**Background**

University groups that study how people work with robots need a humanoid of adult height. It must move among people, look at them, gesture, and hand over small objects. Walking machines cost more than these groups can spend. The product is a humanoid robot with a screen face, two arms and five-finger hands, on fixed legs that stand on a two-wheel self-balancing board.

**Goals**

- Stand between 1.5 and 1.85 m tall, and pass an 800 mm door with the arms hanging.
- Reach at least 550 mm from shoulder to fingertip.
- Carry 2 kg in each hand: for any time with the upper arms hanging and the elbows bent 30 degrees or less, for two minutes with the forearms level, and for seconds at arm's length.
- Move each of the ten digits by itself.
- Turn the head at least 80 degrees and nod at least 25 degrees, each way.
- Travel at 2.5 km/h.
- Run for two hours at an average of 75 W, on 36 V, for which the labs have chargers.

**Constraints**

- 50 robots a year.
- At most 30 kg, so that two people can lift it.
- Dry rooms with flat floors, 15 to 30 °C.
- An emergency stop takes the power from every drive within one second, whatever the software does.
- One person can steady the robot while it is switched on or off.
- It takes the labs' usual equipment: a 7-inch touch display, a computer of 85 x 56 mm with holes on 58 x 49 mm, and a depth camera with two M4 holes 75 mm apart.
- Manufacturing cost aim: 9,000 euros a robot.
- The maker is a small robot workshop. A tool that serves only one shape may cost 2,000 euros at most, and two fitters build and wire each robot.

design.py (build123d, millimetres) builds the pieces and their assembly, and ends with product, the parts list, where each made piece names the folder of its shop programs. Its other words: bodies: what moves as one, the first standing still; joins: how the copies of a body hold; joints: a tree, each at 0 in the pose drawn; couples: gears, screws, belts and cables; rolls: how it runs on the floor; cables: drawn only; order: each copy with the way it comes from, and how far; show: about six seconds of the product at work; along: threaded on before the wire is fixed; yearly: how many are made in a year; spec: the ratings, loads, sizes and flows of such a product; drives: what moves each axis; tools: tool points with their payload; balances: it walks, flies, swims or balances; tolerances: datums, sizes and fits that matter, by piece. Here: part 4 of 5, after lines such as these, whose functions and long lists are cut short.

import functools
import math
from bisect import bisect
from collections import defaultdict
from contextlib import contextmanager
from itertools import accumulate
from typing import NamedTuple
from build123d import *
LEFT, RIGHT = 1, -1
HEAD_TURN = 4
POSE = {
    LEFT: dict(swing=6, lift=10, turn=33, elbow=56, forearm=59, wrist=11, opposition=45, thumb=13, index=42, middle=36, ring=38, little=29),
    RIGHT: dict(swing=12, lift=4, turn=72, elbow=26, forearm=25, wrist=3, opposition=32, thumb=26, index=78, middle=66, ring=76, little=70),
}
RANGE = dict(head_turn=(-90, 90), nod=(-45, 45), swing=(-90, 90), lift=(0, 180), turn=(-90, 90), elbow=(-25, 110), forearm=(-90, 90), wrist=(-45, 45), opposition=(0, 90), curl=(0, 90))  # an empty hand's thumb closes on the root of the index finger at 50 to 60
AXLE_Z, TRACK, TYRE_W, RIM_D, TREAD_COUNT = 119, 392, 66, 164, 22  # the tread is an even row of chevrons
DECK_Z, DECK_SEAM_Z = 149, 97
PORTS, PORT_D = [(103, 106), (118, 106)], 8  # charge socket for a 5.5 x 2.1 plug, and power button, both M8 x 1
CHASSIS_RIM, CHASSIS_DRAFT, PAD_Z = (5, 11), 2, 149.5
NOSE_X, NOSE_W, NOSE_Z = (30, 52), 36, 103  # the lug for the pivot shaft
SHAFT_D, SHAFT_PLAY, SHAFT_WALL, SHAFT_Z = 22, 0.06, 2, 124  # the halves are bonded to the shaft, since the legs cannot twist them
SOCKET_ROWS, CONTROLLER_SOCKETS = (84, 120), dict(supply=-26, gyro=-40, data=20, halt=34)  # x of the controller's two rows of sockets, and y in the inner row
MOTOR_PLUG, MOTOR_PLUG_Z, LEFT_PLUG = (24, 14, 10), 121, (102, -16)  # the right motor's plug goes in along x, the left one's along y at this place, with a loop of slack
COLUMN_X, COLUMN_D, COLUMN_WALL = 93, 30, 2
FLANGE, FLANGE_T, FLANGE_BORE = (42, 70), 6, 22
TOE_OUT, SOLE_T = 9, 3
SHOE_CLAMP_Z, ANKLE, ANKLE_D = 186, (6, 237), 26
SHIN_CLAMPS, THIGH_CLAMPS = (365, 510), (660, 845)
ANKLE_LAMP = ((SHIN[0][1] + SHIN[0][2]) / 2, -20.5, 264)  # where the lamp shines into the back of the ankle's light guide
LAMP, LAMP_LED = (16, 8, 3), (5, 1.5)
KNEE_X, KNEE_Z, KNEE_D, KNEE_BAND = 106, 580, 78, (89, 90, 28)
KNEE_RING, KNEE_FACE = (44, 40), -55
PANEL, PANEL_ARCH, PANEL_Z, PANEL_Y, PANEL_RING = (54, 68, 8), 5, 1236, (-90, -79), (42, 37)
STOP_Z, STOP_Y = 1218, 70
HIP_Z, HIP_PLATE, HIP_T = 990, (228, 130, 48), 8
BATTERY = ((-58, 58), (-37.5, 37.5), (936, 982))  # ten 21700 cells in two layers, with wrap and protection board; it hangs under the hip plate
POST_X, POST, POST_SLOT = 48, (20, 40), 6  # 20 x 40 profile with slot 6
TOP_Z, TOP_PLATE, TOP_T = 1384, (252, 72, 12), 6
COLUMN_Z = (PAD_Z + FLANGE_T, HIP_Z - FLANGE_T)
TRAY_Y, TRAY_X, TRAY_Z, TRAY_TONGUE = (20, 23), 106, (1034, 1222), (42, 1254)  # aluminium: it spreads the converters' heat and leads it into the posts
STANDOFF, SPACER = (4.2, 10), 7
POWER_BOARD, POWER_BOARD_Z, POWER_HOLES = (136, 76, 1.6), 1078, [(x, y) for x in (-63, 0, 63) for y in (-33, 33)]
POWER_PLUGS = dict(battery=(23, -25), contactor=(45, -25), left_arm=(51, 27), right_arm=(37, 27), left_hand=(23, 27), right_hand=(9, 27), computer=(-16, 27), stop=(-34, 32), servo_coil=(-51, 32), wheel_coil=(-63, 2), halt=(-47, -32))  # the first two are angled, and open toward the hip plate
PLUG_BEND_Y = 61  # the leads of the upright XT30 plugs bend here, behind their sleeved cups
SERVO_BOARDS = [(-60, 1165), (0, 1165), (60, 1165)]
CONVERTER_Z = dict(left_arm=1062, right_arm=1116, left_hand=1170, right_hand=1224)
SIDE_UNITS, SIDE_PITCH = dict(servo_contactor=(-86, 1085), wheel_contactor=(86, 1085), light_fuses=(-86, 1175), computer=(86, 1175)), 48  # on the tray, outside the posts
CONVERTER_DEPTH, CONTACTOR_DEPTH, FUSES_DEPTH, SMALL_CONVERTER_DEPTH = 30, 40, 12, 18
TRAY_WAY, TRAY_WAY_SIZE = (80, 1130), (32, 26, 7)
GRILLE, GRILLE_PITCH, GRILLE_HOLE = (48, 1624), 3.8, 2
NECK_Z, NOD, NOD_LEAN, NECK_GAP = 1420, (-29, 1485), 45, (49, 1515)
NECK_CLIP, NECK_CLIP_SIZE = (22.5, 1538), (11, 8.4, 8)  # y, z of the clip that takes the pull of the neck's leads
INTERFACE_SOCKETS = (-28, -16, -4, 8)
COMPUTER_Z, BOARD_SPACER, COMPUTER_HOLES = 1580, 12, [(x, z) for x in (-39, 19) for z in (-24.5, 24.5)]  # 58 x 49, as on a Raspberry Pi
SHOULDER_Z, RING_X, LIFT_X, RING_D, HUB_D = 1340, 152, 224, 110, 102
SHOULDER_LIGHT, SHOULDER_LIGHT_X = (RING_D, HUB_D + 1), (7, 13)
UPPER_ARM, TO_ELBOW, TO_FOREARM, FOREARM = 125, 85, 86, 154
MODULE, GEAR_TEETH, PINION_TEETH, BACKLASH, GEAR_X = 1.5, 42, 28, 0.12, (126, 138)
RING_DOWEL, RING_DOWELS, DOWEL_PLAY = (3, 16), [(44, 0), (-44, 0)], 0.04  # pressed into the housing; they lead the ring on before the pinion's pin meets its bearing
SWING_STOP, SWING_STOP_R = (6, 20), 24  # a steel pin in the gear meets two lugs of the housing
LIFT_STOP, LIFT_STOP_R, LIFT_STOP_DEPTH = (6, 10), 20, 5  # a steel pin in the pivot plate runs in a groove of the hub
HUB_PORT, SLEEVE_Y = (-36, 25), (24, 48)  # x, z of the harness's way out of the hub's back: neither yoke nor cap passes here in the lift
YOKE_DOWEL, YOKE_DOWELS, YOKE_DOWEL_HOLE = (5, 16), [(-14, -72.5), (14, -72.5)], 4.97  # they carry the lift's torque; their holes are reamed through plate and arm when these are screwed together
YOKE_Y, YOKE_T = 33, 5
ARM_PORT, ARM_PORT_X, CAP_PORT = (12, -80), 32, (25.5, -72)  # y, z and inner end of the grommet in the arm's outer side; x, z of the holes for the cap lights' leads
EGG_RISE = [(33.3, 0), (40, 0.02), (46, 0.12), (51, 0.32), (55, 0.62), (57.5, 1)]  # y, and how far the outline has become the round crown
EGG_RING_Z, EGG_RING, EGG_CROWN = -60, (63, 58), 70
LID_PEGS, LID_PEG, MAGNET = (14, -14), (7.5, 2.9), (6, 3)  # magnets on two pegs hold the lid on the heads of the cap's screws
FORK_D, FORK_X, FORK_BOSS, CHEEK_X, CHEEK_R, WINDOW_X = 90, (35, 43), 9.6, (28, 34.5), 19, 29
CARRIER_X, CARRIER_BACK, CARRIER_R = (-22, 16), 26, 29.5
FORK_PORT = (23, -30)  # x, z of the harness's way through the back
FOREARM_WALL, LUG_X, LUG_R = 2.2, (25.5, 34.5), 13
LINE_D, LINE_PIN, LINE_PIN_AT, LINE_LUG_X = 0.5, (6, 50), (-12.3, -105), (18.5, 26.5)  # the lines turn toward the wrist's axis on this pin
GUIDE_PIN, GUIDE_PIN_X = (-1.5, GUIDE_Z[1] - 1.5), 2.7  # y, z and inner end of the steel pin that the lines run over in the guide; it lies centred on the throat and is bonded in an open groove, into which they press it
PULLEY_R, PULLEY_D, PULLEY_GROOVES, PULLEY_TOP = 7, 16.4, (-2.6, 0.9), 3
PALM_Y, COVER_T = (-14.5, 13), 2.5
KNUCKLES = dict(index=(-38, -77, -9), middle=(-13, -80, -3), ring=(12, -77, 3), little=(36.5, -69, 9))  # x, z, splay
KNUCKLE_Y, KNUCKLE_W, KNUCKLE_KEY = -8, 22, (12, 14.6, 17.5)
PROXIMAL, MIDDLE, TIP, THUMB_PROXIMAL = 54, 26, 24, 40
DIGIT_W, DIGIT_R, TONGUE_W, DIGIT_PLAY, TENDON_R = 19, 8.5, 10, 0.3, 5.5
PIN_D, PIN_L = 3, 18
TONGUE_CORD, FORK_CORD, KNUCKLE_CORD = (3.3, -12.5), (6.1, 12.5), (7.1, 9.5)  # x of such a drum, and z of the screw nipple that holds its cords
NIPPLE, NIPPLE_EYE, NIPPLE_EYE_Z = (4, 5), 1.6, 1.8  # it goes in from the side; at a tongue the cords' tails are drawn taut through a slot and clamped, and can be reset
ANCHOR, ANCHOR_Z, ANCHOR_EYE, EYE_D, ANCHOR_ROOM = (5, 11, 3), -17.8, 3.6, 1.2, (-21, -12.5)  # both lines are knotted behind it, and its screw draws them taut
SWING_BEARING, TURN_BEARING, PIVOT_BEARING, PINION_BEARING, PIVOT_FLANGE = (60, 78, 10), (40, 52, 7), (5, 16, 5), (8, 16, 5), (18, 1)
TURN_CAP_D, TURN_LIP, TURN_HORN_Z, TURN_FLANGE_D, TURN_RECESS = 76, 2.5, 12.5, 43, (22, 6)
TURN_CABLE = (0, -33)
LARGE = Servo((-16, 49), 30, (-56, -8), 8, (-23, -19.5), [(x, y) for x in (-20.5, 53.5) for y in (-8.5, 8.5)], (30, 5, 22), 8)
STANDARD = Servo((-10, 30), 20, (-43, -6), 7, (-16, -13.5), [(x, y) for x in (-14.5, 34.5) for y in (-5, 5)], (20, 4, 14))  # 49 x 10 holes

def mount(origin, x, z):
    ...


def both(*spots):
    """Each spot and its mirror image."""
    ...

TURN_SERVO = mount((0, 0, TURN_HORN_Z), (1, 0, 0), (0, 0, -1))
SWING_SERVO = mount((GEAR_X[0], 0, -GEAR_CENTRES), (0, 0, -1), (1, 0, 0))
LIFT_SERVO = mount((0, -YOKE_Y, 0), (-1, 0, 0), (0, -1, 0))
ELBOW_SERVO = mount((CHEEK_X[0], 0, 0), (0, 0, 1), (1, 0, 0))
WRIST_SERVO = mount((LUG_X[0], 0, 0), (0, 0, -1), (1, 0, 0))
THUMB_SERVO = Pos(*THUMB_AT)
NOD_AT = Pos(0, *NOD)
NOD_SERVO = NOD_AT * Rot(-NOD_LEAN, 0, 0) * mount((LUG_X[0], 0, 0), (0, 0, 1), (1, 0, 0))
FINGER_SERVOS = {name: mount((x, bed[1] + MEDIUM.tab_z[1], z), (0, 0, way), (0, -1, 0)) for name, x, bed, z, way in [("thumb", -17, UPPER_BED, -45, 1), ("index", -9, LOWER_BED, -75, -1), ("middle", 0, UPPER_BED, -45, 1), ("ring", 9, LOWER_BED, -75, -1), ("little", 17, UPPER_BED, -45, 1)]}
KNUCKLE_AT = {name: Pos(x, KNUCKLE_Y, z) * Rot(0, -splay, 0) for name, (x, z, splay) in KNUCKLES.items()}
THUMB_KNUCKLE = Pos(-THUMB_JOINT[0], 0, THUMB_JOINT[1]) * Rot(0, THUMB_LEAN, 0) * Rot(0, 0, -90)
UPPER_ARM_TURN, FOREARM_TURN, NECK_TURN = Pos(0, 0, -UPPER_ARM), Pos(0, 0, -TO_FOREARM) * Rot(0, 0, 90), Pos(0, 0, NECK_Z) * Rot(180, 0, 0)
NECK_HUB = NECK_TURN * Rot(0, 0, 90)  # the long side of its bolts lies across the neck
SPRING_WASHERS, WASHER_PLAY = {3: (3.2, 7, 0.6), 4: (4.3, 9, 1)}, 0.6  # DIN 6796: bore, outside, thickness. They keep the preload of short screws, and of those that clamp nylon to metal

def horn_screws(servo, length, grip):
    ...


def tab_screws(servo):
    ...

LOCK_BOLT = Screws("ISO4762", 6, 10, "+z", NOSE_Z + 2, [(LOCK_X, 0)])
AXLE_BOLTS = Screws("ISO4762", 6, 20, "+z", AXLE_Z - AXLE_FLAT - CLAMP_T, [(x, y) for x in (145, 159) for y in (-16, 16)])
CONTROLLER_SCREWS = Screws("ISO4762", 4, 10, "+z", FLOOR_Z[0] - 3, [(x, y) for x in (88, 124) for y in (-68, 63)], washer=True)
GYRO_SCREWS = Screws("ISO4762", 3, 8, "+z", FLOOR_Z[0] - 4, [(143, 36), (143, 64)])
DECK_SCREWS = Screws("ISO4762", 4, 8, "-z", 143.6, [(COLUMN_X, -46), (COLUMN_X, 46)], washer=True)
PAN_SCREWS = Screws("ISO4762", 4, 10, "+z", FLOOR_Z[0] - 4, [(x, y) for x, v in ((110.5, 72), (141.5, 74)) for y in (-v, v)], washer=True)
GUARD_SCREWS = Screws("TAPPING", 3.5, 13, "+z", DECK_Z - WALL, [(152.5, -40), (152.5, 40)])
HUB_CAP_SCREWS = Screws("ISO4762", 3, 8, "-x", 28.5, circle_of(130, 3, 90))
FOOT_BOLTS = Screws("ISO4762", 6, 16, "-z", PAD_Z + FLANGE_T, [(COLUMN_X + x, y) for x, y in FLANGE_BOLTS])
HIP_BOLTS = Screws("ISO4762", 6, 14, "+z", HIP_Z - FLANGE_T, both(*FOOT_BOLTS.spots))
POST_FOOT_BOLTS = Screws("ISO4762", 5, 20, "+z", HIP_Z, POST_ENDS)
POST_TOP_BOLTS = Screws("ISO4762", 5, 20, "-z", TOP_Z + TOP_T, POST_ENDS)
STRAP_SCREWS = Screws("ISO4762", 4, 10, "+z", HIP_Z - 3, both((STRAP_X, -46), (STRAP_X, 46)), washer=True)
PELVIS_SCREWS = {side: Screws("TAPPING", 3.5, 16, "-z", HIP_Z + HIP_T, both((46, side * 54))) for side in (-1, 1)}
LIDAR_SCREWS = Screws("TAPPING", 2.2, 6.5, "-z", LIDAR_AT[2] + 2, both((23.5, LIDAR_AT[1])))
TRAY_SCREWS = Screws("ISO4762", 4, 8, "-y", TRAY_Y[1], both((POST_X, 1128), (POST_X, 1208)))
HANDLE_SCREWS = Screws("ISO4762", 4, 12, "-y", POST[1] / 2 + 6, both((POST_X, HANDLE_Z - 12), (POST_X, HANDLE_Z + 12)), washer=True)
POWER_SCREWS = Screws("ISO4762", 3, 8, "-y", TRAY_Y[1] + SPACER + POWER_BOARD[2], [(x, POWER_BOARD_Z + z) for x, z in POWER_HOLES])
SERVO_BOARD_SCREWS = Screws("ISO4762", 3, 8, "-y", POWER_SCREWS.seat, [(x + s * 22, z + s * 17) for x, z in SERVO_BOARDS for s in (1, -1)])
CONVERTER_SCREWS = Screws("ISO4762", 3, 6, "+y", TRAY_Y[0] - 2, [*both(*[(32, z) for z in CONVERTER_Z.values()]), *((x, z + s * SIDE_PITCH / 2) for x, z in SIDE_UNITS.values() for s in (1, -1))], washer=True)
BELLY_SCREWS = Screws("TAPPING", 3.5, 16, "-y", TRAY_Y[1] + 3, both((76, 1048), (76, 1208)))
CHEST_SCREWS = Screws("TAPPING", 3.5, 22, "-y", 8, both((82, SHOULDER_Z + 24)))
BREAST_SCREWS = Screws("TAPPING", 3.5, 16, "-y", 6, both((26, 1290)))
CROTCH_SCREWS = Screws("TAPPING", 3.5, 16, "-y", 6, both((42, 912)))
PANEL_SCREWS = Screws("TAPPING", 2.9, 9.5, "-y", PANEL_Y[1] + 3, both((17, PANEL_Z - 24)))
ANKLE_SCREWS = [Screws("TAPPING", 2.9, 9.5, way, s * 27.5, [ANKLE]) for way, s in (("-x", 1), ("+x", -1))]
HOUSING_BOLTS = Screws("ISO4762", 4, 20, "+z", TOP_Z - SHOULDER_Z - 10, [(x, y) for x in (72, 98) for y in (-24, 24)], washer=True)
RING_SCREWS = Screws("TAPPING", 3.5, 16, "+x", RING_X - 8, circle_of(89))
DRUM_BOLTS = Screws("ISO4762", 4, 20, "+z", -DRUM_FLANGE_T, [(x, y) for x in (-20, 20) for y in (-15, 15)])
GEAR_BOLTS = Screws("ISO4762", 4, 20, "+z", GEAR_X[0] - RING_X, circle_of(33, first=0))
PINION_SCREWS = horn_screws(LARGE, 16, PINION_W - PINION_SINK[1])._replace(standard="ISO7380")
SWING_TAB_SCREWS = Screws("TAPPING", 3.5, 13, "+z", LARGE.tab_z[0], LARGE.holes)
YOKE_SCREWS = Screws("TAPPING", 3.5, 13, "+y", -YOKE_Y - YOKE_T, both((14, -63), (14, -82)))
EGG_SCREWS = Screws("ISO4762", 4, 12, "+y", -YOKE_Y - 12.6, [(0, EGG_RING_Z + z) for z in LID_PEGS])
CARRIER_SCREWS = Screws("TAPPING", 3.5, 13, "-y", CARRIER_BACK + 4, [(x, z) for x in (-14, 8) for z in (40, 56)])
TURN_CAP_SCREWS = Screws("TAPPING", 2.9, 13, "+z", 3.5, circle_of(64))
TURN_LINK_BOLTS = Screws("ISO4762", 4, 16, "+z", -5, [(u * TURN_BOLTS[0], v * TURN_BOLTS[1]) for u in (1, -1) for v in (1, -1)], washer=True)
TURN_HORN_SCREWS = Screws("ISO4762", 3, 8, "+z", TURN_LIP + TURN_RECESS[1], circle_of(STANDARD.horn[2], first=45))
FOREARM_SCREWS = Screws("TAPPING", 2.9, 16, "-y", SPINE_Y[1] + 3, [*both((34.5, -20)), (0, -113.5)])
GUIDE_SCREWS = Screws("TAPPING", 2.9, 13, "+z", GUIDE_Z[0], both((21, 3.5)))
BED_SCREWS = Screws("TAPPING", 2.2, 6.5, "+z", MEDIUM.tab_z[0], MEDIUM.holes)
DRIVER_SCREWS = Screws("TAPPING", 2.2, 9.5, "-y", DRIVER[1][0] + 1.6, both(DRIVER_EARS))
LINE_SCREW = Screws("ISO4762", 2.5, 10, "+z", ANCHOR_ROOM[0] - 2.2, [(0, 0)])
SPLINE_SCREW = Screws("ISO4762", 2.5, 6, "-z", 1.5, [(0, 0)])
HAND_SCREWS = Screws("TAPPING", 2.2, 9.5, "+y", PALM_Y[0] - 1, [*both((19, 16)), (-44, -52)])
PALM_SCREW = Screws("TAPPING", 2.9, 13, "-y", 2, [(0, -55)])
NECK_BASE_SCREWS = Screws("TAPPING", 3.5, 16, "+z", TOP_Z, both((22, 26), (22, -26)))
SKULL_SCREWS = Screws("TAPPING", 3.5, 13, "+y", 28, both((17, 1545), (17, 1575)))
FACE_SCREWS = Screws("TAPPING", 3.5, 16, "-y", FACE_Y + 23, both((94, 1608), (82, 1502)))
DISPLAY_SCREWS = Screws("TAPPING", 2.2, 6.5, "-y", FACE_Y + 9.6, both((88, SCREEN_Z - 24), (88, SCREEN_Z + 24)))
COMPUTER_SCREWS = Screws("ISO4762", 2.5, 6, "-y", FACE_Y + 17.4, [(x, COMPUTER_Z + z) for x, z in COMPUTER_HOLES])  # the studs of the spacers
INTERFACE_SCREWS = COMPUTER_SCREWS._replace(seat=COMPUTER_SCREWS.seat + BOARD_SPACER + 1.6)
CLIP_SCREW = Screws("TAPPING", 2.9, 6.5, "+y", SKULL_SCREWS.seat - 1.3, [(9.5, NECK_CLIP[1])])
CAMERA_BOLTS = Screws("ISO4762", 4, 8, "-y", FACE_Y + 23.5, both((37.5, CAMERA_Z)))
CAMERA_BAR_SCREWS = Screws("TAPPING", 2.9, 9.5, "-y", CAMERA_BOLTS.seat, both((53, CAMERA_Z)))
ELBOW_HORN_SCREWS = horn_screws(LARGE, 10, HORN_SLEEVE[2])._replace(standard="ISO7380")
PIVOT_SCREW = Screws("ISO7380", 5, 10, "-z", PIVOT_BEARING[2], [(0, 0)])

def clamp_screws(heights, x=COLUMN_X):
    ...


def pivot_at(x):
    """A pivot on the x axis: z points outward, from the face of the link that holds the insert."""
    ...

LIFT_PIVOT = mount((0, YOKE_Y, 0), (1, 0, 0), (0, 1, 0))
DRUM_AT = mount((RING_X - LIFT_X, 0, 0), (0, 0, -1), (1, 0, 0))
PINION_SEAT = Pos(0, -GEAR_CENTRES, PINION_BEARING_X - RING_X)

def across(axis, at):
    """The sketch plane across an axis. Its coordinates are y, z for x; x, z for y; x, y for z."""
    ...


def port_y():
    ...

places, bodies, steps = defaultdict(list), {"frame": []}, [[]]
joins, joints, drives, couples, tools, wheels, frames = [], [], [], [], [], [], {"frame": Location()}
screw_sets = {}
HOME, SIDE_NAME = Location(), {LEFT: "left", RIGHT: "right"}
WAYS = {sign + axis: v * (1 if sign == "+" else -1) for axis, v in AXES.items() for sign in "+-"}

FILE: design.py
# Servo ratings at the horn: N m continuous, N m at stall, degrees a second
LARGE_RATING, STRONG_RATING, STANDARD_RATING, MEDIUM_RATING, THIN_RATING = (8, 16.2, 280), (3.5, 8.2, 400), (1.3, 2.5, 400), (0.6, 1.35, 350), (0.4, 1, 350)
WRIST_RATING = (1.7, 3.3, 300)  # the standard servo's motor power with slower gears, so that it draws no more than 4 A
LINE_EFFICIENCY = 0.6  # what the steel pins, the throat's lips, the PTFE tubes and the sheaves leave of a line's pull, in the little finger; the others have more
TRAVEL = 700  # mm a second, 2.5 km/h: the controller keeps the motors' further speed for balancing
WHEEL_RATING = (5, 12, math.degrees(TRAVEL / AXLE_Z))


def point(frame, at=(0, 0, 0)):
    return [round(v, 4) for v in (frame * Pos(*at)).position]


def direction(frame, way):
    return [round(v, 6) for v in (frame * Pos(WAYS.get(way, way))).position - frame.position]


def half_turn(side):
    return Rot(0, 0, 0 if side == LEFT else 180)


def handed(place, side, keep="x"):
    """A place in the left limb, for the limb on that side; the piece there is symmetric across its y (or x) axis."""
    flip = lambda v: Vector(side * v.X, v.Y, v.Z)
    plane = Plane(place)
    return mount(flip(plane.origin), flip(plane.x_dir) * (1 if keep == "x" else side), flip(plane.z_dir))


def copy(piece, place, body="frame"):
    places[piece].append(place)
    bodies[body].append(f"{piece}-{len(places[piece])}")
    return bodies[body][-1]


def step(names, frame=HOME, way=None, travel=0, then=None):
    """then: a second move outward, in the robot's coordinates."""
    if then:
        steps[-1].append({"put": list(names), "path": [[round(v * travel, 3) for v in direction(frame, way)], list(then)]})
    else:
        steps[-1].append({"put": list(names), **({"from": direction(frame, way), "travel": travel} if way else {})})


def put(piece, place=HOME, way=None, travel=60, body="frame", join=None, then=None):
    """One copy, which comes from way in its own coordinates."""
    name = copy(piece, place, body)
    step([name], place, way, travel, then)
    if join:
        joins.append([name, *join])
    return name


def screw_in(screws, frame=HOME, body="frame", travel=None, then=None):
    screw_sets[screws.name] = screws
    axis, out = screws.way[1], -WAYS[screws.way]
    spots = [frame * Location(Plane(across(axis, screws.seat).from_local_coords(tuple(p)), z_dir=out)) for p in screws.spots]
    travel = travel or screws.length + 12
    if screws.washer:
        step([copy(f"Spring washer M{screws.d}", p, body) for p in spots], spots[0], "+z", travel, then)
        spots = [p * Pos(0, 0, SPRING_WASHERS[screws.d][2]) for p in spots]
    names = [copy(screws.name, p, body) for p in spots]
    step(names, spots[0], "+z", travel, then)
    return names


@contextmanager
def group(name, frame, way, travel):
    """What is built aside first."""
    steps.append([])
    yield
    inner = steps.pop()
    steps[-1].append({"group": name, "steps": inner})
    step(["@" + name], frame, way, travel)


def clear_way(name):
    """The joints that move first for one to have its whole range: the arm lifts from the body, the fingers open for the thumb."""
    side, _, joint = name.partition(" ")
    if side == "head" or joint not in ("swing", "turn", "elbow", "forearm", "wrist", "opposition", "thumb"):
        return {}
    first = {"lift": 90, **{digit: 0 for digit in (*KNUCKLES, "thumb") if joint in ("opposition", "thumb") and digit != joint}}
    return {"after": {f"{side} {other}": angle - POSE[LEFT if side == "left" else RIGHT][other] for other, angle in first.items()}}


def hinge(name, on, frame, axis, angle=0, limits=None):
    """A joint and the body that it moves; gives that body's frame as drawn."""
    joints.append({"name": name, "type": "hinge", "on": on, "moves": name, "at": point(frame), "axis": direction(frame, axis), **({"range": [v - angle for v in limits], **clear_way(name)} if limits else {})})
    bodies[name], frames[name] = [], frame * Location((0, 0, 0), tuple(WAYS.get(axis, axis)), angle)
    return frames[name]


def servo(kind, place, body, output_place, output_body, way="+z", travel=60):
    pair = [copy(f"{kind} servo", place, body), copy(f"{kind} servo output", output_place, output_body)]
    step(pair, place, way, travel)
    return pair


def drive(joint, by, rating, ratio=1, efficiency=1):
    rated, peak, speed = rating
    drives.append({"joint": joint, "by": by, "rated": round(rated * ratio * efficiency, 2), "peak": round(peak * ratio * efficiency, 2), "speed": round(speed / ratio), "brake": False})


def bearing(kind, place, housing, outer_body, inner_body, way, travel, held="press"):
    outer, inner = copy(f"{kind} bearing outer ring", place, outer_body), copy(f"{kind} bearing inner ring", place, inner_body)
    step([outer, inner], place, way, travel)
    joins.append([outer, housing, held])
    return inner


def pivot_insert(place, piece, body, kind="Pivot"):
    put(f"{kind} insert", place, "+z", 12, body, (piece, "press"))


def turn_joint(name, on, frame, turning, kind, rating):
    """Servo, cap, bearing and hub in the socket of a fixed link."""
    drive(name, servo(kind, frame * TURN_SERVO, on, turning * TURN_SERVO, name), rating)
    screw_in(tab_screws(STANDARD), frame * TURN_SERVO, on, 40)
    with group(f"{name} cap", frame, "-z", 25):
        cap = put("Turn cap", frame, body=on)
        inner = bearing("Turn", frame * Pos(0, 0, TURN_LIP), cap, on, name, "+z", 15, "glue")
        put("Turn hub", turning, "+z", 20, name, (inner, "press"))
    screw_in(TURN_CAP_SCREWS, frame, on)
    screw_in(TURN_HORN_SCREWS, turning, name)


def build_board():
    halves = [half_turn(s) for s in (LEFT, RIGHT)]
    shaft = put("Pivot shaft", Pos(0, 0, SHAFT_Z))
    for half in halves:
        put("Ribbed sleeve", half, "+x")
    for half in halves:
        put("Chassis half", half, "+x", 40, join=(shaft, "glue"))
        screw_in(LOCK_BOLT, half)
        put("Shaft bush", half * mount((NOSE_X[1], 0, SHAFT_Z), (0, 1, 0), (1, 0, 0)), "+z", 12, join=(shaft, "glue"))
        put("Gyro board", half, "-z")
        screw_in(GYRO_SCREWS, half)
    put("Wheel controller", halves[0], "-z")
    screw_in(CONTROLLER_SCREWS, halves[0])
    for s, half in zip((LEFT, RIGHT), halves):
        name, hub = f"{SIDE_NAME[s]} wheel", half * Pos(TRACK / 2, 0, AXLE_Z)
        hinge(name, "frame", Pos(hub.position), "+x")
        unit = [copy("Wheel stator", hub), copy("Wheel rotor", hub, name), copy("Tyre", Pos(hub.position), name)]  # both treads point the same way
        step(unit, hub, "+x", 50)
        drive(name, unit[:2], WHEEL_RATING)
        wheels.append([name, unit[2]])
        put("Axle clamp", half, "-z", 30)
        screw_in(AXLE_BOLTS, half)
        put("Hub cap", hub, "+x", 30, name)
        screw_in(HUB_CAP_SCREWS, hub, name)
        with group(f"{SIDE_NAME[s]} deck", half, "+z", 140):
            deck = put(f"{SIDE_NAME[s].title()} deck", half)
            put("Mudguard" if s == LEFT else "Right mudguard", HOME, "+z", 30)
            screw_in(GUARD_SCREWS, half)
        screw_in(DECK_SCREWS, half)
        for piece, (x, z) in zip(("Charge socket", "Power button"), PORTS if s == RIGHT else ()):
            port = half * mount((x, port_y(), z), (0, 0, 1), (0, 1, 0))
            put(piece, port, "+z", 25)
            put("Port nut", port * Pos(0, 0, -8), "-z", 11, then=(0, 0, -50))
        put("Belly pan", half, "-z")
        screw_in(PAN_SCREWS, half, travel=70)
        foot = Pos(s * COLUMN_X, 0, 0) * Rot(0, 0, s * TOE_OUT)
        put("Sole", foot * (Pos(0, 0, DECK_Z) if s == LEFT else Pos(0, 0, DECK_Z + SOLE_T) * Rot(0, 180, 0)), "+z" if s == LEFT else "-z", 20, join=(deck, "glue"))


def build_frame():
    for s in (LEFT, RIGHT):
        with group(f"{SIDE_NAME[s]} column", HOME, "+z", 30):
            column = put("Leg column", Pos(s * COLUMN_X, 0, 0))
            ends = [(Pos(s * COLUMN_X, 0, z), way) for z, way in ((PAD_Z, "-z"), (COLUMN_Z[1], "+z"))]
            flanges = [put("Column flange", *end, 20, join=(column, "weld")) for end in ends]  # fillet welds in a jig, then paint
            for end, flange in zip(ends, flanges):
                put("Cable bush", *end, 20, join=(flange, "glue"))
        for y in (-1, 1):
            screw_in(FOOT_BOLTS._replace(spots=[p for p in FOOT_BOLTS.spots if p[1] * y > 0]), half_turn(s), then=(0, s * y * 120, 0))
    with group("spine", HOME, "+z", 30):
        plate = put("Hip plate")
        for s in (LEFT, RIGHT):
            put("Cable bush", Pos(s * COLUMN_X, 0, HIP_Z + HIP_T - FLANGE_T), "+z", 20, join=(plate, "glue"))
            put("Torso post", Pos(s * POST_X, 0, HIP_Z + HIP_T), "+z", 20)
        screw_in(POST_FOOT_BOLTS)
        for x, z in (*TRAY_SCREWS.spots, *HANDLE_SCREWS.spots):
            put("Slot nut", Pos(x, POST[1] / 2, z), "+z", TOP_Z - z + 15)
    screw_in(HIP_BOLTS)
    put("Battery pad", HOME, "-z", 20, join=(plate, "glue"))
    put("Battery", HOME, "-z")
    for s in (LEFT, RIGHT):
        put("Battery strap", half_turn(s), "-z", 70)
    screw_in(STRAP_SCREWS)
    with group("tray", HOME, "+y", 80):
        tray = put("Electronics tray")
        for x, z in (*POWER_SCREWS.spots, *SERVO_BOARD_SCREWS.spots):
            put("Standoff", mount((x, TRAY_Y[0], z), (1, 0, 0), (0, 1, 0)), "-z", 15, join=(tray, "press"))
        for x, z in both(TRAY_WAY):
            put("Way grommet", Pos(x, 0, z), "-y", 15, join=(tray, "glue"))
        put("Power board", mount((0, TRAY_Y[1] + SPACER, POWER_BOARD_Z), (-1, 0, 0), (0, 1, 0)), "+z", 20)
        screw_in(POWER_SCREWS)
        for x, z in SERVO_BOARDS:
            put("Servo board", Pos(x, TRAY_Y[1] + SPACER, z), "+y", 20)
        screw_in(SERVO_BOARD_SCREWS)
        for rail, z in CONVERTER_Z.items():
            put("Arm converter" if rail.endswith("arm") else "Servo converter", Pos(0, TRAY_Y[0], z), "-y", 20)
        for piece, (x, z) in zip(("Contactor", "Contactor", "Light fuse board", "Computer converter"), SIDE_UNITS.values()):
            put(piece, Pos(x, TRAY_Y[0], z), "-y", 20)
        screw_in(CONVERTER_SCREWS)
    screw_in(TRAY_SCREWS)


def build_shoulder(s):
    side, base = SIDE_NAME[s], Pos(0, 0, SHOULDER_Z) * half_turn(s)
    name, pinion_name, angle = f"{side} swing", f"{side} swing pinion", POSE[s]["swing"]
    hub = hinge(name, "frame", Pos(s * LIFT_X, 0, SHOULDER_Z), "-x", angle, RANGE["swing"]) * half_turn(s)
    ratio = GEAR_TEETH / PINION_TEETH
    pinion_at = hinge(pinion_name, "frame", base * SWING_SERVO, (0, 0, -s), -ratio * angle)
    arm = hinge(f"{side} lift", name, frames[name], (0, -s, 0), POSE[s]["lift"], RANGE["lift"]) * half_turn(s)
    with group(f"{side} shoulder", HOME, "-z", 30):
        housing = put("Shoulder housing", base)
        for y, z in RING_DOWELS:
            put("Ring dowel", base * mount((RING_X - RING_DOWEL[1] / 2, y, z), (0, 1, 0), (1, 0, 0)), "+z", 20, join=(housing, "press"))
        drive(name, servo("Large", base * SWING_SERVO, "frame", pinion_at, pinion_name, "-z", 70), LARGE_RATING, ratio)
        with group(pinion_name, pinion_at, "+z", 50):
            pinion = put("Swing pinion", pinion_at, body=pinion_name)
            put("Pinion pin", pinion_at, "+z", 25, pinion_name, (pinion, "press"))
        screw_in(PINION_SCREWS, pinion_at, pinion_name)
        with group(f"{side} hub", base, "+x", 45):
            ring_at, drum_at = base * mount((RING_X, 0, 0), (0, 1, 0), (1, 0, 0)), hub * DRUM_AT
            cap = put("Shoulder ring", ring_at)
            put("Shoulder light", ring_at * Pos(0, 0, SHOULDER_LIGHT_X[0]), "+z", 20, join=(cap, "glue"))
            inner = bearing("Swing", ring_at, cap, "frame", name, "-z", 20, "glue")
            bearing("Pinion", ring_at * PINION_SEAT, cap, "frame", pinion_name, "-z", 15)
            put("Shoulder drum", drum_at, "-z", 20, name, (inner, "press"))
            with group(f"{side} lift drive", hub, "+x", 20):
                body = put("Shoulder hub", hub, body=name)
                for x, y in DRUM_BOLTS.spots:
                    put("Hub insert", drum_at * Pos(x, y, SWING_BEARING[2]) * Rot(180, 0, 0), "+z", 15, name, (body, "press"))
                pivot_insert(hub * LIFT_PIVOT, body, name, "Long pivot")
                put("Shoulder grommet", hub * mount((HUB_PORT[0], s * SLEEVE_Y[0], HUB_PORT[1]), (1, 0, 0), (0, s, 0)), "+z", 20, name, (body, "glue"))
                drive(f"{side} lift", servo("Large", hub * LIFT_SERVO, name, arm * LIFT_SERVO, f"{side} lift", travel=70), LARGE_RATING)
                screw_in(tab_screws(LARGE), hub * LIFT_SERVO, name, 40)
            screw_in(DRUM_BOLTS, drum_at, name)
            with group(f"{side} gear", drum_at, "-z", 20):
                gear = put("Swing gear", drum_at, body=name)
                put("Swing stop pin", drum_at * Pos(-SWING_STOP_R, 0, GEAR_X[1] - RING_X - SWING_STOP[1]), "-z", 20, name, (gear, "press"))
            screw_in(GEAR_BOLTS, drum_at, name)
            put("Gear bush", drum_at * Pos(0, 0, GEAR_BOLTS.seat), "-z", 15, name, (gear, "glue"))
        screw_in(RING_SCREWS, base, travel=60)
        screw_in(SWING_TAB_SCREWS, base * SWING_SERVO, travel=55)  # last: the servo floats in its window until the pinion's bearing has centred it
    screw_in(HOUSING_BOLTS, base)
    couples.append({"follows": pinion_name, "drive": name, "ratio": -ratio, "between": [pinion, gear]})


def build_girdle():
    with group("girdle", HOME, "+z", 200):
        plate = put("Shoulder plate")
        put("Neck bush", Pos(0, -TURN_CABLE[1], TOP_Z), "-z", 15, join=(plate, "glue"))
        put("Neck base", HOME, "+z", 20)
        screw_in(NECK_BASE_SCREWS)
        neck = hinge("head turn", "frame", HOME, "+z", HEAD_TURN, RANGE["head_turn"])
        turn_joint("head turn", "frame", NECK_TURN, neck * NECK_HUB, "Standard", STANDARD_RATING)
        for s in (LEFT, RIGHT):
            build_shoulder(s)
    screw_in(POST_TOP_BOLTS)


def build_covers():
    with group("pelvis front", HOME, "-y", 90):
        front = put("Pelvis front")
        put("Lidar window", HOME, "-y", 30, join=(front, "glue"))
        put("Crotch light", HOME, "-y", 30, join=(front, "glue"))
        put("Belt light", HOME, "-y", 90, join=(front, "glue"))
        put("Lidar", HOME, "+y", 60)
        screw_in(LIDAR_SCREWS)
    with group("pelvis back", HOME, "+y", 90):
        back = put("Pelvis back")
        put("Belt light", half_turn(RIGHT), "-y", 90, join=(back, "glue"))
    for screws in PELVIS_SCREWS.values():
        screw_in(screws)
    screw_in(CROTCH_SCREWS, travel=80)
    for s, column in ((LEFT, "Leg column-1"), (RIGHT, "Leg column-2")):
        side, foot = SIDE_NAME[s].title(), Pos(s * COLUMN_X, 0, 0) * Rot(0, 0, s * TOE_OUT)
        with group(f"{side} shoe", foot, "-y", 70):
            shoe = put("Shoe", foot)
            for piece, way in (("Instep light", "+x"), ("Instep tab", "-y"), ("Tongue light", "-y")):
                put(piece, foot, way, 90, join=(shoe, "glue"))
            put("Light module", foot * Pos(0, -32, SHOE_CLAMP_Z + 1.5), "+z", 8, join=(shoe, "glue"))
        joins.append([shoe, column, "clamp"])
        put("Heel", foot, "+y", 70, join=(column, "clamp"))
        screw_in(clamp_screws([SHOE_CLAMP_Z], 0), foot, travel=70)
        for limb, light, heights in (("shin", "ankle", SHIN_CLAMPS), ("thigh", "thigh", THIGH_CLAMPS)):
            with group(f"{side} {limb}", HOME, "-y", 80):
                front = put(f"{side} {limb} front")
                guide = put(f"{side} {light} light", HOME, "-y", 30, join=(front, "glue"))
                if limb == "shin":
                    x, y, z = ANKLE_LAMP
                    put("Light module", mount((s * x, y + LAMP[2] + LAMP_LED[1], z), (0, 0, 1), (0, -1, 0)), "-z", 25, join=(guide, "glue"))
            joins.append([front, column, "clamp"])
            put(f"{side} {limb} back", HOME, "+y", 80, join=(column, "clamp"))
            screw_in(clamp_screws(heights, s * COLUMN_X), travel=80)
        put("Ankle collar", foot, "+y", 70)
        for screws in ANKLE_SCREWS:
            screw_in(screws, foot)
        knee = Pos(s * KNEE_X, 0, KNEE_Z) * Rot(0, 0 if s == LEFT else 180, 0)
        cap = put("Knee cap", knee, "-y", 70, join=(column, "clamp"))
        put("Knee light", knee * mount((0, KNEE_FACE + 2, 0), (1, 0, 0), (0, -1, 0)), "+z", 15, join=(cap, "glue"))
        put("Knee band", knee, "+y", 70, join=(column, "clamp"))
        screw_in(clamp_screws([0], COLUMN_X - KNEE_X), knee, travel=70)
    with group("belly", HOME, "-y", 130):
        put("Belly cover")
        panel = put("Chest panel", HOME, "-y", 30)
        screw_in(PANEL_SCREWS)
        put("Chest light", mount((0, PANEL_Y[0] + 2, PANEL_Z), (1, 0, 0), (0, -1, 0)), "+z", 15, join=(panel, "glue"))
    with group("lower back", HOME, "+y", 100):
        put("Lower back cover")
        button = mount((0, STOP_Y, STOP_Z), (1, 0, 0), (0, 1, 0))
        put("Stop button", button, "+z", 45)
        put("Stop nut", button * Pos(0, 0, -7), "-z", 30)
    screw_in(BELLY_SCREWS, travel=70)
    put("Chest cover", HOME, "-y", 100)
    put("Upper back cover", HOME, "+y", 100)
    screw_in(CHEST_SCREWS, travel=90)
    screw_in(BREAST_SCREWS, travel=90)
    put("Back handle", HOME, "+y", 70)
    screw_in(HANDLE_SCREWS, travel=100)

def build_head():
    neck = frames["head turn"]
    head = hinge("head nod", "head turn", neck * NOD_AT, "+x", 0, RANGE["nod"]) * NOD_AT.inverse()
    frames["head nod"], pivot = head, NOD_AT * pivot_at(-LUG_X[0])
    post = put("Neck post", neck, "+z", 50, "head turn")
    screw_in(TURN_LINK_BOLTS, neck * NECK_HUB, "head turn", 120)
    pivot_insert(neck * pivot, post, "head turn")
    drive("head nod", servo("Standard", neck * NOD_SERVO, "head turn", head * NOD_SERVO, "head nod"), STANDARD_RATING)
    screw_in(tab_screws(STANDARD), neck * NOD_SERVO, "head turn")
    with group("head bracket", head, "+z", 70):
        bearing("Flanged", head * pivot, put("Head bracket", head, body="head nod"), "head nod", "head turn", "-z", 15)
    screw_in(horn_screws(STANDARD, 8, 4), head * NOD_SERVO, "head nod")
    screw_in(PIVOT_SCREW, neck * pivot, "head turn")
    put("Neck clip", head, "-y", 15, "head nod")
    screw_in(CLIP_SCREW, head, "head nod")
    with group("skull", head, "+y", 140):
        skull = put("Head shell", head, body="head nod")
        for piece, way in (("Left ear grille", "+x"), ("Right ear grille", "-x")):
            put(piece, head, way, 20, "head nod", (skull, "glue"))
    screw_in(SKULL_SCREWS, head, "head nod")
    with group("face", head, "-y", 60):
        face = put("Face plate", head, body="head nod")
        for x, z in both(GRILLE):
            put("Speaker", head * Pos(x, 0, z), "+y", 20, "head nod", (face, "glue"))
        with group("camera", head, "+y", 30):
            put("Camera", head, body="head nod")
            put("Camera bar", head, "+y", 20, "head nod")
            screw_in(CAMERA_BOLTS, head, "head nod")
        screw_in(CAMERA_BAR_SCREWS, head, "head nod")
        put("Display", head, "+y", 30, "head nod")
        screw_in(DISPLAY_SCREWS, head, "head nod")
        computer = put("Computer", head, "+y", 20, "head nod")
        for x, z in COMPUTER_SCREWS.spots:
            put("Board spacer", head * mount((x, COMPUTER_SCREWS.seat, z), (1, 0, 0), (0, 1, 0)), "+z", 20, "head nod")
        put("Interface board", head, "+y", 20, "head nod", (computer, "press"))
        screw_in(INTERFACE_SCREWS, head, "head nod")
        put("Microphone", head, "+x", 15, "head nod", (computer, "press"))
    screw_in(FACE_SCREWS, head, "head nod", 110)


def nipple(cord, side, frame, body, piece):
    """It is bonded with its eye in line with the cords."""
    x, z = cord
    put("Cord nipple", frame * mount((side * (x - NIPPLE_EYE_Z), 0, z), (0, 0, 1), (side, 0, 0)), "+z", 12, body, (piece, "glue"))


def build_segments(name, on, frame, angle, chain, fork):
    """Segments and their pins, from a fork outward."""
    out = []
    for piece, length, ending in chain:
        body = name + ending
        moved = hinge(body, on, frame, "+x", angle, RANGE["curl"])
        with group(f"{body} segment", moved, "-z", 20):
            out.append(put(piece, moved, body=body))
            if piece == "Fingertip":
                put("Line anchor", moved * Pos(0, 0, ANCHOR_Z), "+y", 16, body)
                screw_in(LINE_SCREW, moved, body, 16)
            else:
                put("Line sheave", moved * mount((0, 0, 0), (0, 0, 1), (1, 0, 0)), "+x", 18, body)
            for cord, side, z in NIPPLES[piece]:
                nipple(cord, side, moved * Pos(0, 0, z), body, out[-1])
        put("Digit pin", frame * mount((-PIN_L / 2, 0, 0), (0, 1, 0), (1, 0, 0)), "+z", 25, on, (fork, "press"))
        on, fork, frame = body, out[-1], moved * Pos(0, 0, -length)
    return out


FINGER = [("First segment", PROXIMAL, ""), ("Middle segment", MIDDLE, " middle"), ("Fingertip", TIP, " tip")]
THUMB = [("Thumb segment", THUMB_PROXIMAL, ""), ("Fingertip", TIP, " tip")]
NIPPLES = {"First segment": [(FORK_CORD, -1, -PROXIMAL)], "Middle segment": [(TONGUE_CORD, 1, 0)], "Thumb segment": [], "Fingertip": [(TONGUE_CORD, -1, 0)]}  # cord, side, and z of its hinge


def build_hand(s, forearm):
    side, pose = SIDE_NAME[s], POSE[s]
    name, at, digits = f"{side} wrist", forearm * Pos(0, 0, -FOREARM), {}
    hand = hinge(name, f"{side} forearm", at, "+x", pose["wrist"], RANGE["wrist"])
    with group(f"{side} hand", at, "-z", 50):
        palm = put(f"{side.title()} palm", hand, body=name)
        pivot_insert(hand * pivot_at(-s * LUG_X[0]), palm, name)
        drive(name, servo("Wrist", hand * handed(WRIST_SERVO, s), name, at * handed(WRIST_SERVO, s), f"{side} forearm", (0, -s, 0), 40)[::-1], WRIST_RATING)
        thumb_servo = hand * handed(THUMB_SERVO, s)
        base = hinge(f"{side} opposition", name, thumb_servo, (0, 0, -s), pose["opposition"], RANGE["opposition"])
        drive(f"{side} opposition", servo("Thin", thumb_servo, name, base, f"{side} opposition", (0, -s, 0), 40), THIN_RATING)
        for finger, place in list(KNUCKLE_AT.items())[::s]:  # each pin goes in from the side that is still free
            frame, joint = hand * handed(place, s, "y"), f"{side} {finger}"
            with group(joint, frame, "-y", 30):
                fork = put("Knuckle", frame, body=name)
                nipple(KNUCKLE_CORD, 1, frame, name, fork)
                digits[finger] = build_segments(joint, name, frame, pose[finger], FINGER[:1], fork)
            digits[finger] += build_segments(joint, joint, frames[joint] * Pos(0, 0, -PROXIMAL), pose[finger], FINGER[1:], digits[finger][0])
        put("Palm guide", hand * Pos(0, KNUCKLE_Y, 0) * half_turn(s), (0, -s, 0), 25, name)
        put(f"{side.title()} hand cover", hand, "-y", 30, name)
        screw_in(HAND_SCREWS._replace(spots=[(s * x, z) for x, z in HAND_SCREWS.spots]), hand, name)
        screw_in(PALM_SCREW, hand, name)
        with group(f"{side} thumb", base, "+z", 6):
            first = put("Thumb base", base, body=f"{side} opposition")
            nipple(FORK_CORD, -1, base * THUMB_KNUCKLE, f"{side} opposition", first)
            digits["thumb"] = build_segments(f"{side} thumb", f"{side} opposition", base * THUMB_KNUCKLE, pose["thumb"], THUMB, first)
        screw_in(SPLINE_SCREW, base, f"{side} opposition")
    screw_in(horn_screws(STANDARD, 8, 4), at * handed(WRIST_SERVO, s), f"{side} forearm")
    screw_in(PIVOT_SCREW, hand * pivot_at(-s * LUG_X[0]), name)
    tools.append({"on": palm, "at": point(hand, (0, PALM_Y[1] + 12, -55)), "payload_kg": 2})  # 4 kg in the two hands: for any time with the elbows bent 30 degrees or less, for two minutes with the forearms level, for seconds at arm's length
    return digits


def build_forearm(s, socket):
    side = SIDE_NAME[s]
    name, on = f"{side} forearm", f"{side} elbow"
    forearm = hinge(name, on, socket * Rot(0, 0, -90 + s * 90), (0, 0, -s), POSE[s]["forearm"], RANGE["forearm"])
    turn_joint(name, on, socket, forearm, "Standard", STANDARD_RATING)
    bed = put(f"{side.title()} forearm frame", forearm, "-z", 20, name)
    screw_in(TURN_LINK_BOLTS, forearm, name)
    pulleys = {}
    for finger, place in FINGER_SERVOS.items():
        joint, at = f"{side} {finger} pulley", forearm * handed(place, s)
        hinge(joint, name, at, "+z")
        pair = servo("Finger", at, name, at, joint, "-z")
        screw_in(BED_SCREWS, at, name, 35)
        pulleys[finger] = (joint, pair)
        put("Tendon pulley", at, "+z", 20, joint)
        screw_in(SPLINE_SCREW, at, joint)
    put("Line pin", forearm * mount((-LINE_PIN[1] / 2, *LINE_PIN_AT), (0, 1, 0), (1, 0, 0)), "+z", 65, name, (bed, "press"))
    with group(f"{side} guide", forearm, "-z", 60):
        guide = put("Tendon guide", forearm, body=name)
        put("Digit pin", forearm * mount((-s * GUIDE_PIN_X, *GUIDE_PIN), (0, 0, 1), (-s, 0, 0)), "+x", 12, name, (guide, "glue"))
    screw_in(GUIDE_SCREWS, forearm, name)
    bodies[f"{side} wrist bearing"] = []
    bearing("Flanged", forearm * Pos(0, 0, -FOREARM) * pivot_at(-s * LUG_X[0]), bed, name, f"{side} wrist bearing", "-z", 15)
    for finger, segments in build_hand(s, forearm).items():
        joint, pair = pulleys[finger]
        ratio = round(len(segments) * TENDON_R / PULLEY_R, 2)
        couples.append({"follows": joint, "drive": f"{side} {finger}", "ratio": s * ratio, "cable": True})  # the right arm's lines are wound the other way round
        for _, _, ending in (THUMB if finger == "thumb" else FINGER)[1:]:
            couples.append({"follows": f"{side} {finger}{ending}", "drive": f"{side} {finger}", "ratio": 1, "cable": True})  # by the crossed cords
        drive(f"{side} {finger}", pair, MEDIUM_RATING, ratio, LINE_EFFICIENCY)
    bodies[f"{side} wrist"] += bodies.pop(f"{side} wrist bearing")
    put("Forearm driver", forearm, "+y", 20, name)
    screw_in(DRIVER_SCREWS, forearm, name)
    put("Forearm front", forearm, "-y", 55, name)
    put("Forearm back", forearm, "+y", 55, name)
    screw_in(FOREARM_SCREWS, forearm, name, 55)


def build_arm(s):
    side, pose = SIDE_NAME[s], POSE[s]
    swing, lift, turn, elbow = (f"{side} {joint}" for joint in ("swing", "lift", "turn", "elbow"))
    arm = frames[lift] * half_turn(s)
    with group(f"{side} arm", arm, "+x", 70):
        upper = put("Upper arm", arm, body=lift)
        put("Arm grommet", arm * mount((ARM_PORT_X, *ARM_PORT), (0, 1, 0), (1, 0, 0)), "+z", 20, lift, (upper, "glue"))
        fork_at = hinge(turn, lift, frames[lift] * UPPER_ARM_TURN, (0, 0, -s), pose["turn"], RANGE["turn"])
        turn_joint(turn, lift, arm * UPPER_ARM_TURN, fork_at, "Strong", STRONG_RATING)
        plate = put("Horn plate", arm, "-y", 20, lift)
        screw_in(YOKE_SCREWS, arm, lift)
        for x, z in YOKE_DOWELS:
            joins.append([put("Yoke dowel", arm * mount((x, -YOKE_Y - YOKE_T, z), (1, 0, 0), (0, 1, 0)), "-z", 20, lift, (plate, "press")), upper, "press"])
        axis = fork_at * Pos(0, 0, -TO_ELBOW)
        cup_at = hinge(elbow, turn, axis, "-x", pose["elbow"], RANGE["elbow"])
        pivots = [pivot_at(v * FORK_X[0]) for v in (1, -1)]
        fork = put("Elbow fork", fork_at, "-z", 20, turn)
        screw_in(TURN_LINK_BOLTS, fork_at, turn)
        put("Elbow grommet", fork_at * mount((FORK_PORT[0], CARRIER_BACK, FORK_PORT[1]), (1, 0, 0), (0, 1, 0)), "+z", 20, turn, (fork, "glue"))
        for pivot in pivots:
            bearing("Flanged", axis * pivot, fork, turn, elbow, "-z", 15)
        with group(f"{side} elbow drive", axis, "-z", 100):
            put("Servo carrier", axis, body=turn)
            drive(elbow, servo("Large", axis * ELBOW_SERVO, turn, cup_at * ELBOW_SERVO, elbow, travel=70), LARGE_RATING)
            screw_in(tab_screws(LARGE), axis * ELBOW_SERVO, turn)
            cup = put("Elbow cup", cup_at, "-z", 60, elbow)
            for x, y in ELBOW_HORN_SCREWS.spots:
                put("Horn sleeve", cup_at * ELBOW_SERVO * Pos(x, y), "+z", 12, elbow, (cup, "press"))
            screw_in(ELBOW_HORN_SCREWS, cup_at * ELBOW_SERVO, elbow)
            for pivot in pivots:
                pivot_insert(cup_at * pivot, cup, elbow)
        screw_in(CARRIER_SCREWS, axis, turn)
        for pivot in pivots:
            screw_in(PIVOT_SCREW, cup_at * pivot, elbow)
        build_forearm(s, cup_at * FOREARM_TURN)
    screw_in(horn_screws(LARGE, 10, YOKE_T), arm * LIFT_SERVO, lift)
    with group(f"{side} pivot plate", arm, "+y", 20):
        plate = put("Pivot plate", arm * half_turn(RIGHT), body=lift)
        bearing("Pivot", arm * LIFT_PIVOT, plate, lift, swing, "+z", 15)
        put("Lift stop pin", arm * mount((0, YOKE_Y + YOKE_T, -LIFT_STOP_R), (1, 0, 0), (0, -1, 0)), "+z", 15, lift, (plate, "press"))
    screw_in(YOKE_SCREWS, arm * half_turn(RIGHT), lift)
    screw_in(PIVOT_SCREW._replace(length=12), frames[swing] * half_turn(s) * LIFT_PIVOT, swing)
    for piece, face in zip((f"{side.title()} shoulder cap", "Back shoulder cap"), (arm, arm * half_turn(RIGHT))[::s]):
        cap = put(piece, face, "-y", 35, lift)
        heads = screw_in(EGG_SCREWS, face, lift)
        crown = face * mount((0, 2 - EGG_RISE[-1][0], EGG_RING_Z), (1, 0, 0), (0, -1, 0))
        put("Cap light", crown, "+z", 12, lift, (cap, "glue"))
        with group(f"lid of {cap}", crown, "+z", 12):
            lid = put("Cap lid", crown, body=lift)
            for y, head in zip(LID_PEGS, heads):
                joins.append([put("Lid magnet", crown * Pos(0, y, -LID_PEG[1] - MAGNET[1]), "-z", 10, lift, (lid, "glue")), head, "magnet"])


build_board()
build_frame()
build_girdle()
build_covers()
build_head()
for arm_side in (LEFT, RIGHT):
    build_arm(arm_side)


# ---------------------------------------------------------------- cables
# Rails
#   36 V, 30 A: battery (30 A fuse) -> wheel contactor -> left leg -> wheel controller
#   36 V, 40 A: battery (40 A fuse) -> power board -> servo contactor -> a fuse for each of the four large converters
#   12 V, 30 A, twice: an arm's converter (15 A fuse) -> the servo board of its side. The arm's four servos take 28 A at stall
#   7.4 V, 30 A, twice: a hand's converter (10 A fuse) -> harness -> forearm driver, 20 A at stall. The right one also feeds the middle servo board, 8 A
#   12 V, 1 A: right arm's converter -> light fuse board -> ten light circuits, each behind a 0.5 A fuse
#   5 V, 5 A: computer converter (2 A fuse on its 36 V side, not switched) -> interface board -> computer with its fan, display, camera, speakers, lidar
#   Every servo has a channel of its own; the computer reads its current, and eases a servo that stalls or grows hot
# Drivers and inputs
#   wheel motors with their Hall sensors, and both gyro boards: wheel controller, which is linked to the computer through the left leg
#   swing, lift, upper-arm turn and elbow servos: the servo board of their side, each by its own lead
#   forearm, wrist, thumb and finger servos: the forearm driver, on the bus of that side's servo board
#   head turn and nod: middle servo board. Each servo holds its own encoder; none has a brake
#   stop button: one contact is the only feed of both contactors' coils (power board), the other holds the wheel controller's halt loop shut (halt lead, left leg).
#     When it is pressed, or a core of its lead breaks, the servo contactor drops at once. A capacitor holds the wheel contactor for 0.4 to 0.9 s, in which the controller brakes;
#     then that drops too, whatever any program does. The arms sink against their servos' gears, and the robot has to be held by its handle, as when it is switched off.
#     The servo contactor's auxiliary contact tells the computer, by the middle servo board's stop input. All drivers come up with their outputs off, so releasing the button starts nothing
#   power button and charge socket: the battery's protection board, by the right leg; the 42 V charger stands outside the robot

cables, DARK = [], ("black", "dark red", "brown")  # the colours of wires that lie in the open
WIRE_D = {1: 0.8, 2: 1, 4: 1.2, 8: 1.5, 15: 2, 30: 2.8, 40: 3.4}  # outside diameter of one thin-wall wire, by the amperes that it bears


def on(body, frame, *points):
    return [(body, (frame * Pos(*p)).position) for p in points]


def fixed(*points, side=LEFT):
    return [("frame", Vector(side * x, y, z)) for x, y, z in points]


def route(d, corners, bend=3.3):
    """Straight runs between corners, which are rounded to bend diameters as far as the runs allow."""
    points = [p for _, p in corners]
    ways = [(b - a).normalized() for a, b in zip(points, points[1:])]
    wants = [0, *(bend * d * math.tan(math.radians(a.get_angle(b)) / 2) for a, b in zip(ways, ways[1:])), 0]
    shares = [min(1, 0.98 * (b - a).length / max(u + v, 0.01)) for a, b, u, v in zip(points, points[1:], wants, wants[1:])]
    through = [(corners[0][0], points[0], ways[0])]
    for k, (body, p) in enumerate(corners[1:-1], 1):
        cut, before, after = wants[k] * min(shares[k - 1 : k + 1]), ways[k - 1], ways[k]
        through += [(body, p - before * cut, before), (body, p + after * cut, after)] if cut > 0.1 else [(body, p, after)]
    return [*through, (corners[-1][0], points[-1], ways[-1])]


def lay(d, through, finish="black rubber"):
    cables.append({"d": d, "finish": finish, "through": [[body, [round(v, 2) for v in p], [round(v, 3) for v in way]] for body, p, way in through]})


def cable(d, corners, finish="black rubber", bend=3.3):
    lay(d, route(d, corners, bend), finish)


def side_by_side(through, colours, amps):
    """Single wires that follow one way as a flat lead."""
    ways, d = [way for _, _, way in through], WIRE_D[amps]
    first = next((n for n in map(ways[0].cross, ways) if n.length > 0.01), Plane((0, 0, 0), z_dir=ways[0]).x_dir)
    sides = [first.normalized()]
    for a, b in zip(ways, ways[1:]):
        sides.append(sides[-1].rotate(Axis((0, 0, 0), a.cross(b)), a.get_angle(b)) if a.cross(b).length > 0.001 else sides[-1])
    for k, colour in enumerate(colours):
        shift = d * (k - (len(colours) - 1) / 2)
        lay(d, [(body, p + side * shift, way) for (body, p, way), side in zip(through, sides)], f"{colour} rubber")


def twin_lead(corners, amps=1, colours=("red", "black")):
    side_by_side(route(WIRE_D[amps], corners, 3.8), colours, amps)


def servo_lead(corners, amps, colours=("black", "red", "orange")):
    side_by_side(route(WIRE_D[amps], corners, 4.3), colours, amps)


def board_plug(name, out=52, shift=0):
    """A lead that leaves a plug of the power board backward."""
    u, v = POWER_PLUGS[name]
    return fixed(*((shift - u, y, POWER_BOARD_Z + v) for y in (POWER_SCREWS.seat, out)))


def angled_plug(name, low, shift=0):
    """A lead that leaves one of the power board's XT60 plugs downward."""
    u = POWER_PLUGS[name][0]
    return fixed(*((shift - u, POWER_SCREWS.seat + 4.2, z) for z in (POWER_BOARD_Z - POWER_BOARD[1] / 2, low)))


def contactor(name, u, v, out=-42):
    """A lead that runs into a contactor's terminal: the main contact is below, coil and auxiliary contact are above."""
    x, z = SIDE_UNITS[f"{name}_contactor"]
    return fixed(*((x + 6 * u, y, z + 10 * v) for y in (out, TRAY_Y[0] - CONTACTOR_DEPTH)))


def battery(x, y, top=HIP_Z + 24):
    """A lead that rises from the pack through the hip plate."""
    return fixed((x, y, BATTERY[2][1]), (x, y, top))


def to_controller(y, socket, shift=0):
    """Down the left leg."""
    x, v, z = SOCKET_ROWS[0], CONTROLLER_SOCKETS[socket] + shift, AXLE_Z + 3
    return fixed((COLUMN_X, y, HIP_Z + 26), (COLUMN_X, y, PAD_Z + 8), (x - 13, y, z + 6), (x - 14, v, z), (x, v, z))


def wire_board():
    (inner, outer), z, gyro, stator = SOCKET_ROWS, AXLE_Z + 3, GYRO_SCREWS.seat - 6, TRACK / 2 - 15
    u, v = LEFT_PLUG
    cable(5, fixed((stator, 0, AXLE_Z), (outer + 1, 0, AXLE_Z), (outer + 5, v - 44, 94), (u, v - 44, MOTOR_PLUG_Z), (u, v - MOTOR_PLUG[0], MOTOR_PLUG_Z)))
    cable(5, fixed((-stator, 0, AXLE_Z), (-115, 0, AXLE_Z), (-75, 1.5, SHAFT_Z), (58, 1.5, SHAFT_Z), (72, 0, MOTOR_PLUG_Z), (inner, 0, MOTOR_PLUG_Z)))
    cable(2, fixed((143, 50, gyro), (143, 50, 112), (132, 36, 112), (131, 20, z), (outer, 20, z)))
    v = CONTROLLER_SOCKETS["gyro"]
    cable(2, fixed((-143, -50, gyro), (-143, -50, 112), (-120, -24, 112), (-75, -4, SHAFT_Z), (62, -4, SHAFT_Z), (66, v, z), (inner, v, z)))
    cable(WIRE_D[30], [*battery(10, -12), *fixed((34, -40, 1022), (58, -42, 1030), (58, -42, 1075)), *contactor("wheel", -1, -1)], "red rubber")
    cable(WIRE_D[30], [*contactor("wheel", 1, -1)[::-1], *fixed((COLUMN_X, -40, 1026)), *to_controller(-5, "supply", -1.4)], "red rubber")
    cable(WIRE_D[30], [*battery(14, -12), *fixed((36, -30, 1014), (70, -30, 1016)), *to_controller(-2, "supply", 1.4)])
    cable(2.4, [*board_plug("halt"), *fixed((62, 48, 1016)), *to_controller(5, "halt")])
    to_head(2, [*to_controller(2, "data")[::-1], *fixed((66, -32, 1036), (66, -32, 1200), (20, -32, 1250), (4, 16, 1278))], (2.6, 0), 3)
    (jack, z), (button, _) = PORTS
    up_leg = lambda y: fixed((98, y - 18, 118), (96, y, 136), (COLUMN_X, y, PAD_Z + 20), (COLUMN_X, y, HIP_Z + 24), (70, y - 28, 1014), (36, y - 28, 1014), side=RIGHT)
    cable(2.5, [*fixed((-jack, 13 - port_y(), z), (-jack, -55, z)), *up_leg(-3), *battery(-14, -12)[::-1]])
    twin_lead([*fixed((-button, 14 - port_y(), z), (-button, -55, z)), *up_leg(1), *battery(-10, -12)[::-1]])


def through_neck(offset):
    """A slack loop in the chest, from which the head draws what it needs to turn and nod."""
    x, y = offset[0], offset[1] - TURN_CABLE[1]
    return [*fixed((x, y - 24, 1302), (x, y - 85, 1312), (x, y - 85, 1340), (x, y, 1346), (x, y, NECK_Z + 4)), *on("head turn", frames["head turn"], (x, y - 1, 1446))]


def to_head(d, start, offset, socket):
    """Up the back of the neck and through its clip to a socket of the interface board."""
    (u, v), x, z = offset, INTERFACE_SOCKETS[socket], COMPUTER_Z - 24
    cable(d, [*start, *through_neck(offset), *on("head nod", frames["head nod"], (u, NECK_CLIP[0] + v, 1512), (u, NECK_CLIP[0] + v, z), (x, -30, z), (x, INTERFACE_SCREWS.seat + 4.4, z))])


def header(board, channel):
    """A lead that leaves one of a servo board's ten channels upward."""
    x, z = SERVO_BOARDS[board + 1]
    return fixed(*((x + 3.3 * (channel - 4.5), POWER_SCREWS.seat + 4.5, z + up) for up in (15, 66)))


def bus_socket(board, shift):
    x, z = SERVO_BOARDS[board + 1]
    return fixed(*((x + 12 + shift, y, z - 16) for y in (POWER_SCREWS.seat + 4.4, 50)))


def converter(rail, x, up=0, out=-30):
    """A lead that leaves a large converter forward."""
    return fixed(*((x, y, CONVERTER_Z[rail] + up) for y in (TRAY_Y[0] - CONVERTER_DEPTH, out)))


def through_tray(x, up, back=52, front=-30):
    """From the back of the tray to its front."""
    return fixed((x, back, TRAY_WAY[1] + up), (x, front, TRAY_WAY[1] + up))


def light_fuse(k):
    """A lead that leaves one of the fuse board's ten outputs."""
    x, z = SIDE_UNITS["light_fuses"]
    return fixed(*((x + 5 * (k % 5 - 2), y, z + 12 * (k // 5)) for y in (TRAY_Y[0] - FUSES_DEPTH, -48)))


def wire_power():
    way = TRAY_WAY[0]
    twin_lead([*battery(-10, 12, 1008), *angled_plug("battery", 1008)[::-1]], 40)
    for u in (1, -1):
        cable(WIRE_D[40], [*angled_plug("contactor", 1008 - 2 * u, 3.6 * u), *fixed((-3 * u - 74, 32, 1008 - 2 * u), (3 * u - 90, -42, 1022)), *contactor("servo", u, -1)], "red rubber")
    for k, rail in enumerate(CONVERTER_Z):
        twin_lead([*board_plug(rail, PLUG_BEND_Y), *through_tray(-way, 4.5 * (k - 1.5), 56), *converter(rail, -21)[::-1]], 15)
    for rail, up, board, x, level in (("left_arm", 0, LEFT, way - 6, -4), ("right_arm", 0, RIGHT, -way - 9, 3), ("right_hand", -14, 0, way - 6, 5)):
        u, z = SERVO_BOARDS[board + 1]
        twin_lead([*converter(rail, 21, up, -36), *through_tray(x, level, 54, -36)[::-1], *fixed((u - 8, 54, z - 15), (u - 8, POWER_SCREWS.seat + 9.4, z - 15))], 30)
    (x, z), face = SIDE_UNITS["light_fuses"], TRAY_Y[0] - FUSES_DEPTH
    twin_lead([*converter("right_arm", 15, 14, -42), *fixed((x, -42, z - 13), (x, face, z - 13))], 30)
    (x, z), face = SIDE_UNITS["computer"], TRAY_Y[0] - SMALL_CONVERTER_DEPTH
    twin_lead([*board_plug("computer", PLUG_BEND_Y), *through_tray(way + 2, -8, 56, -24), *fixed((x, -24, z - 12), (x, face, z - 12))], 4)
    to_head(3.6, fixed((x, face, z + 10), (x, -26, z + 10), (14, -26, 1254), (0, 22, 1278)), (0, -1.6), 2)
    cable(2.4, [*fixed((0, STOP_Y - 28, STOP_Z), (0, 30, STOP_Z), (30, 30, STOP_Z - 14), (30, 30, 1150), (32, 52, 1132)), *board_plug("stop")[::-1]])
    twin_lead([*board_plug("servo_coil", 48), *fixed((40, 44, 1132)), *through_tray(10 - way, 2, 44, -36), *contactor("servo", 1, 1, -36)], 2)
    twin_lead([*board_plug("wheel_coil"), *through_tray(way + 10, -4, 46, -36), *contactor("wheel", 1, 1, -36)], 2)
    twin_lead([*contactor("servo", -1, 1, -36)[::-1], *through_tray(-way - 9, -7, 50, -36)[::-1], *bus_socket(0, 0)[::-1]])
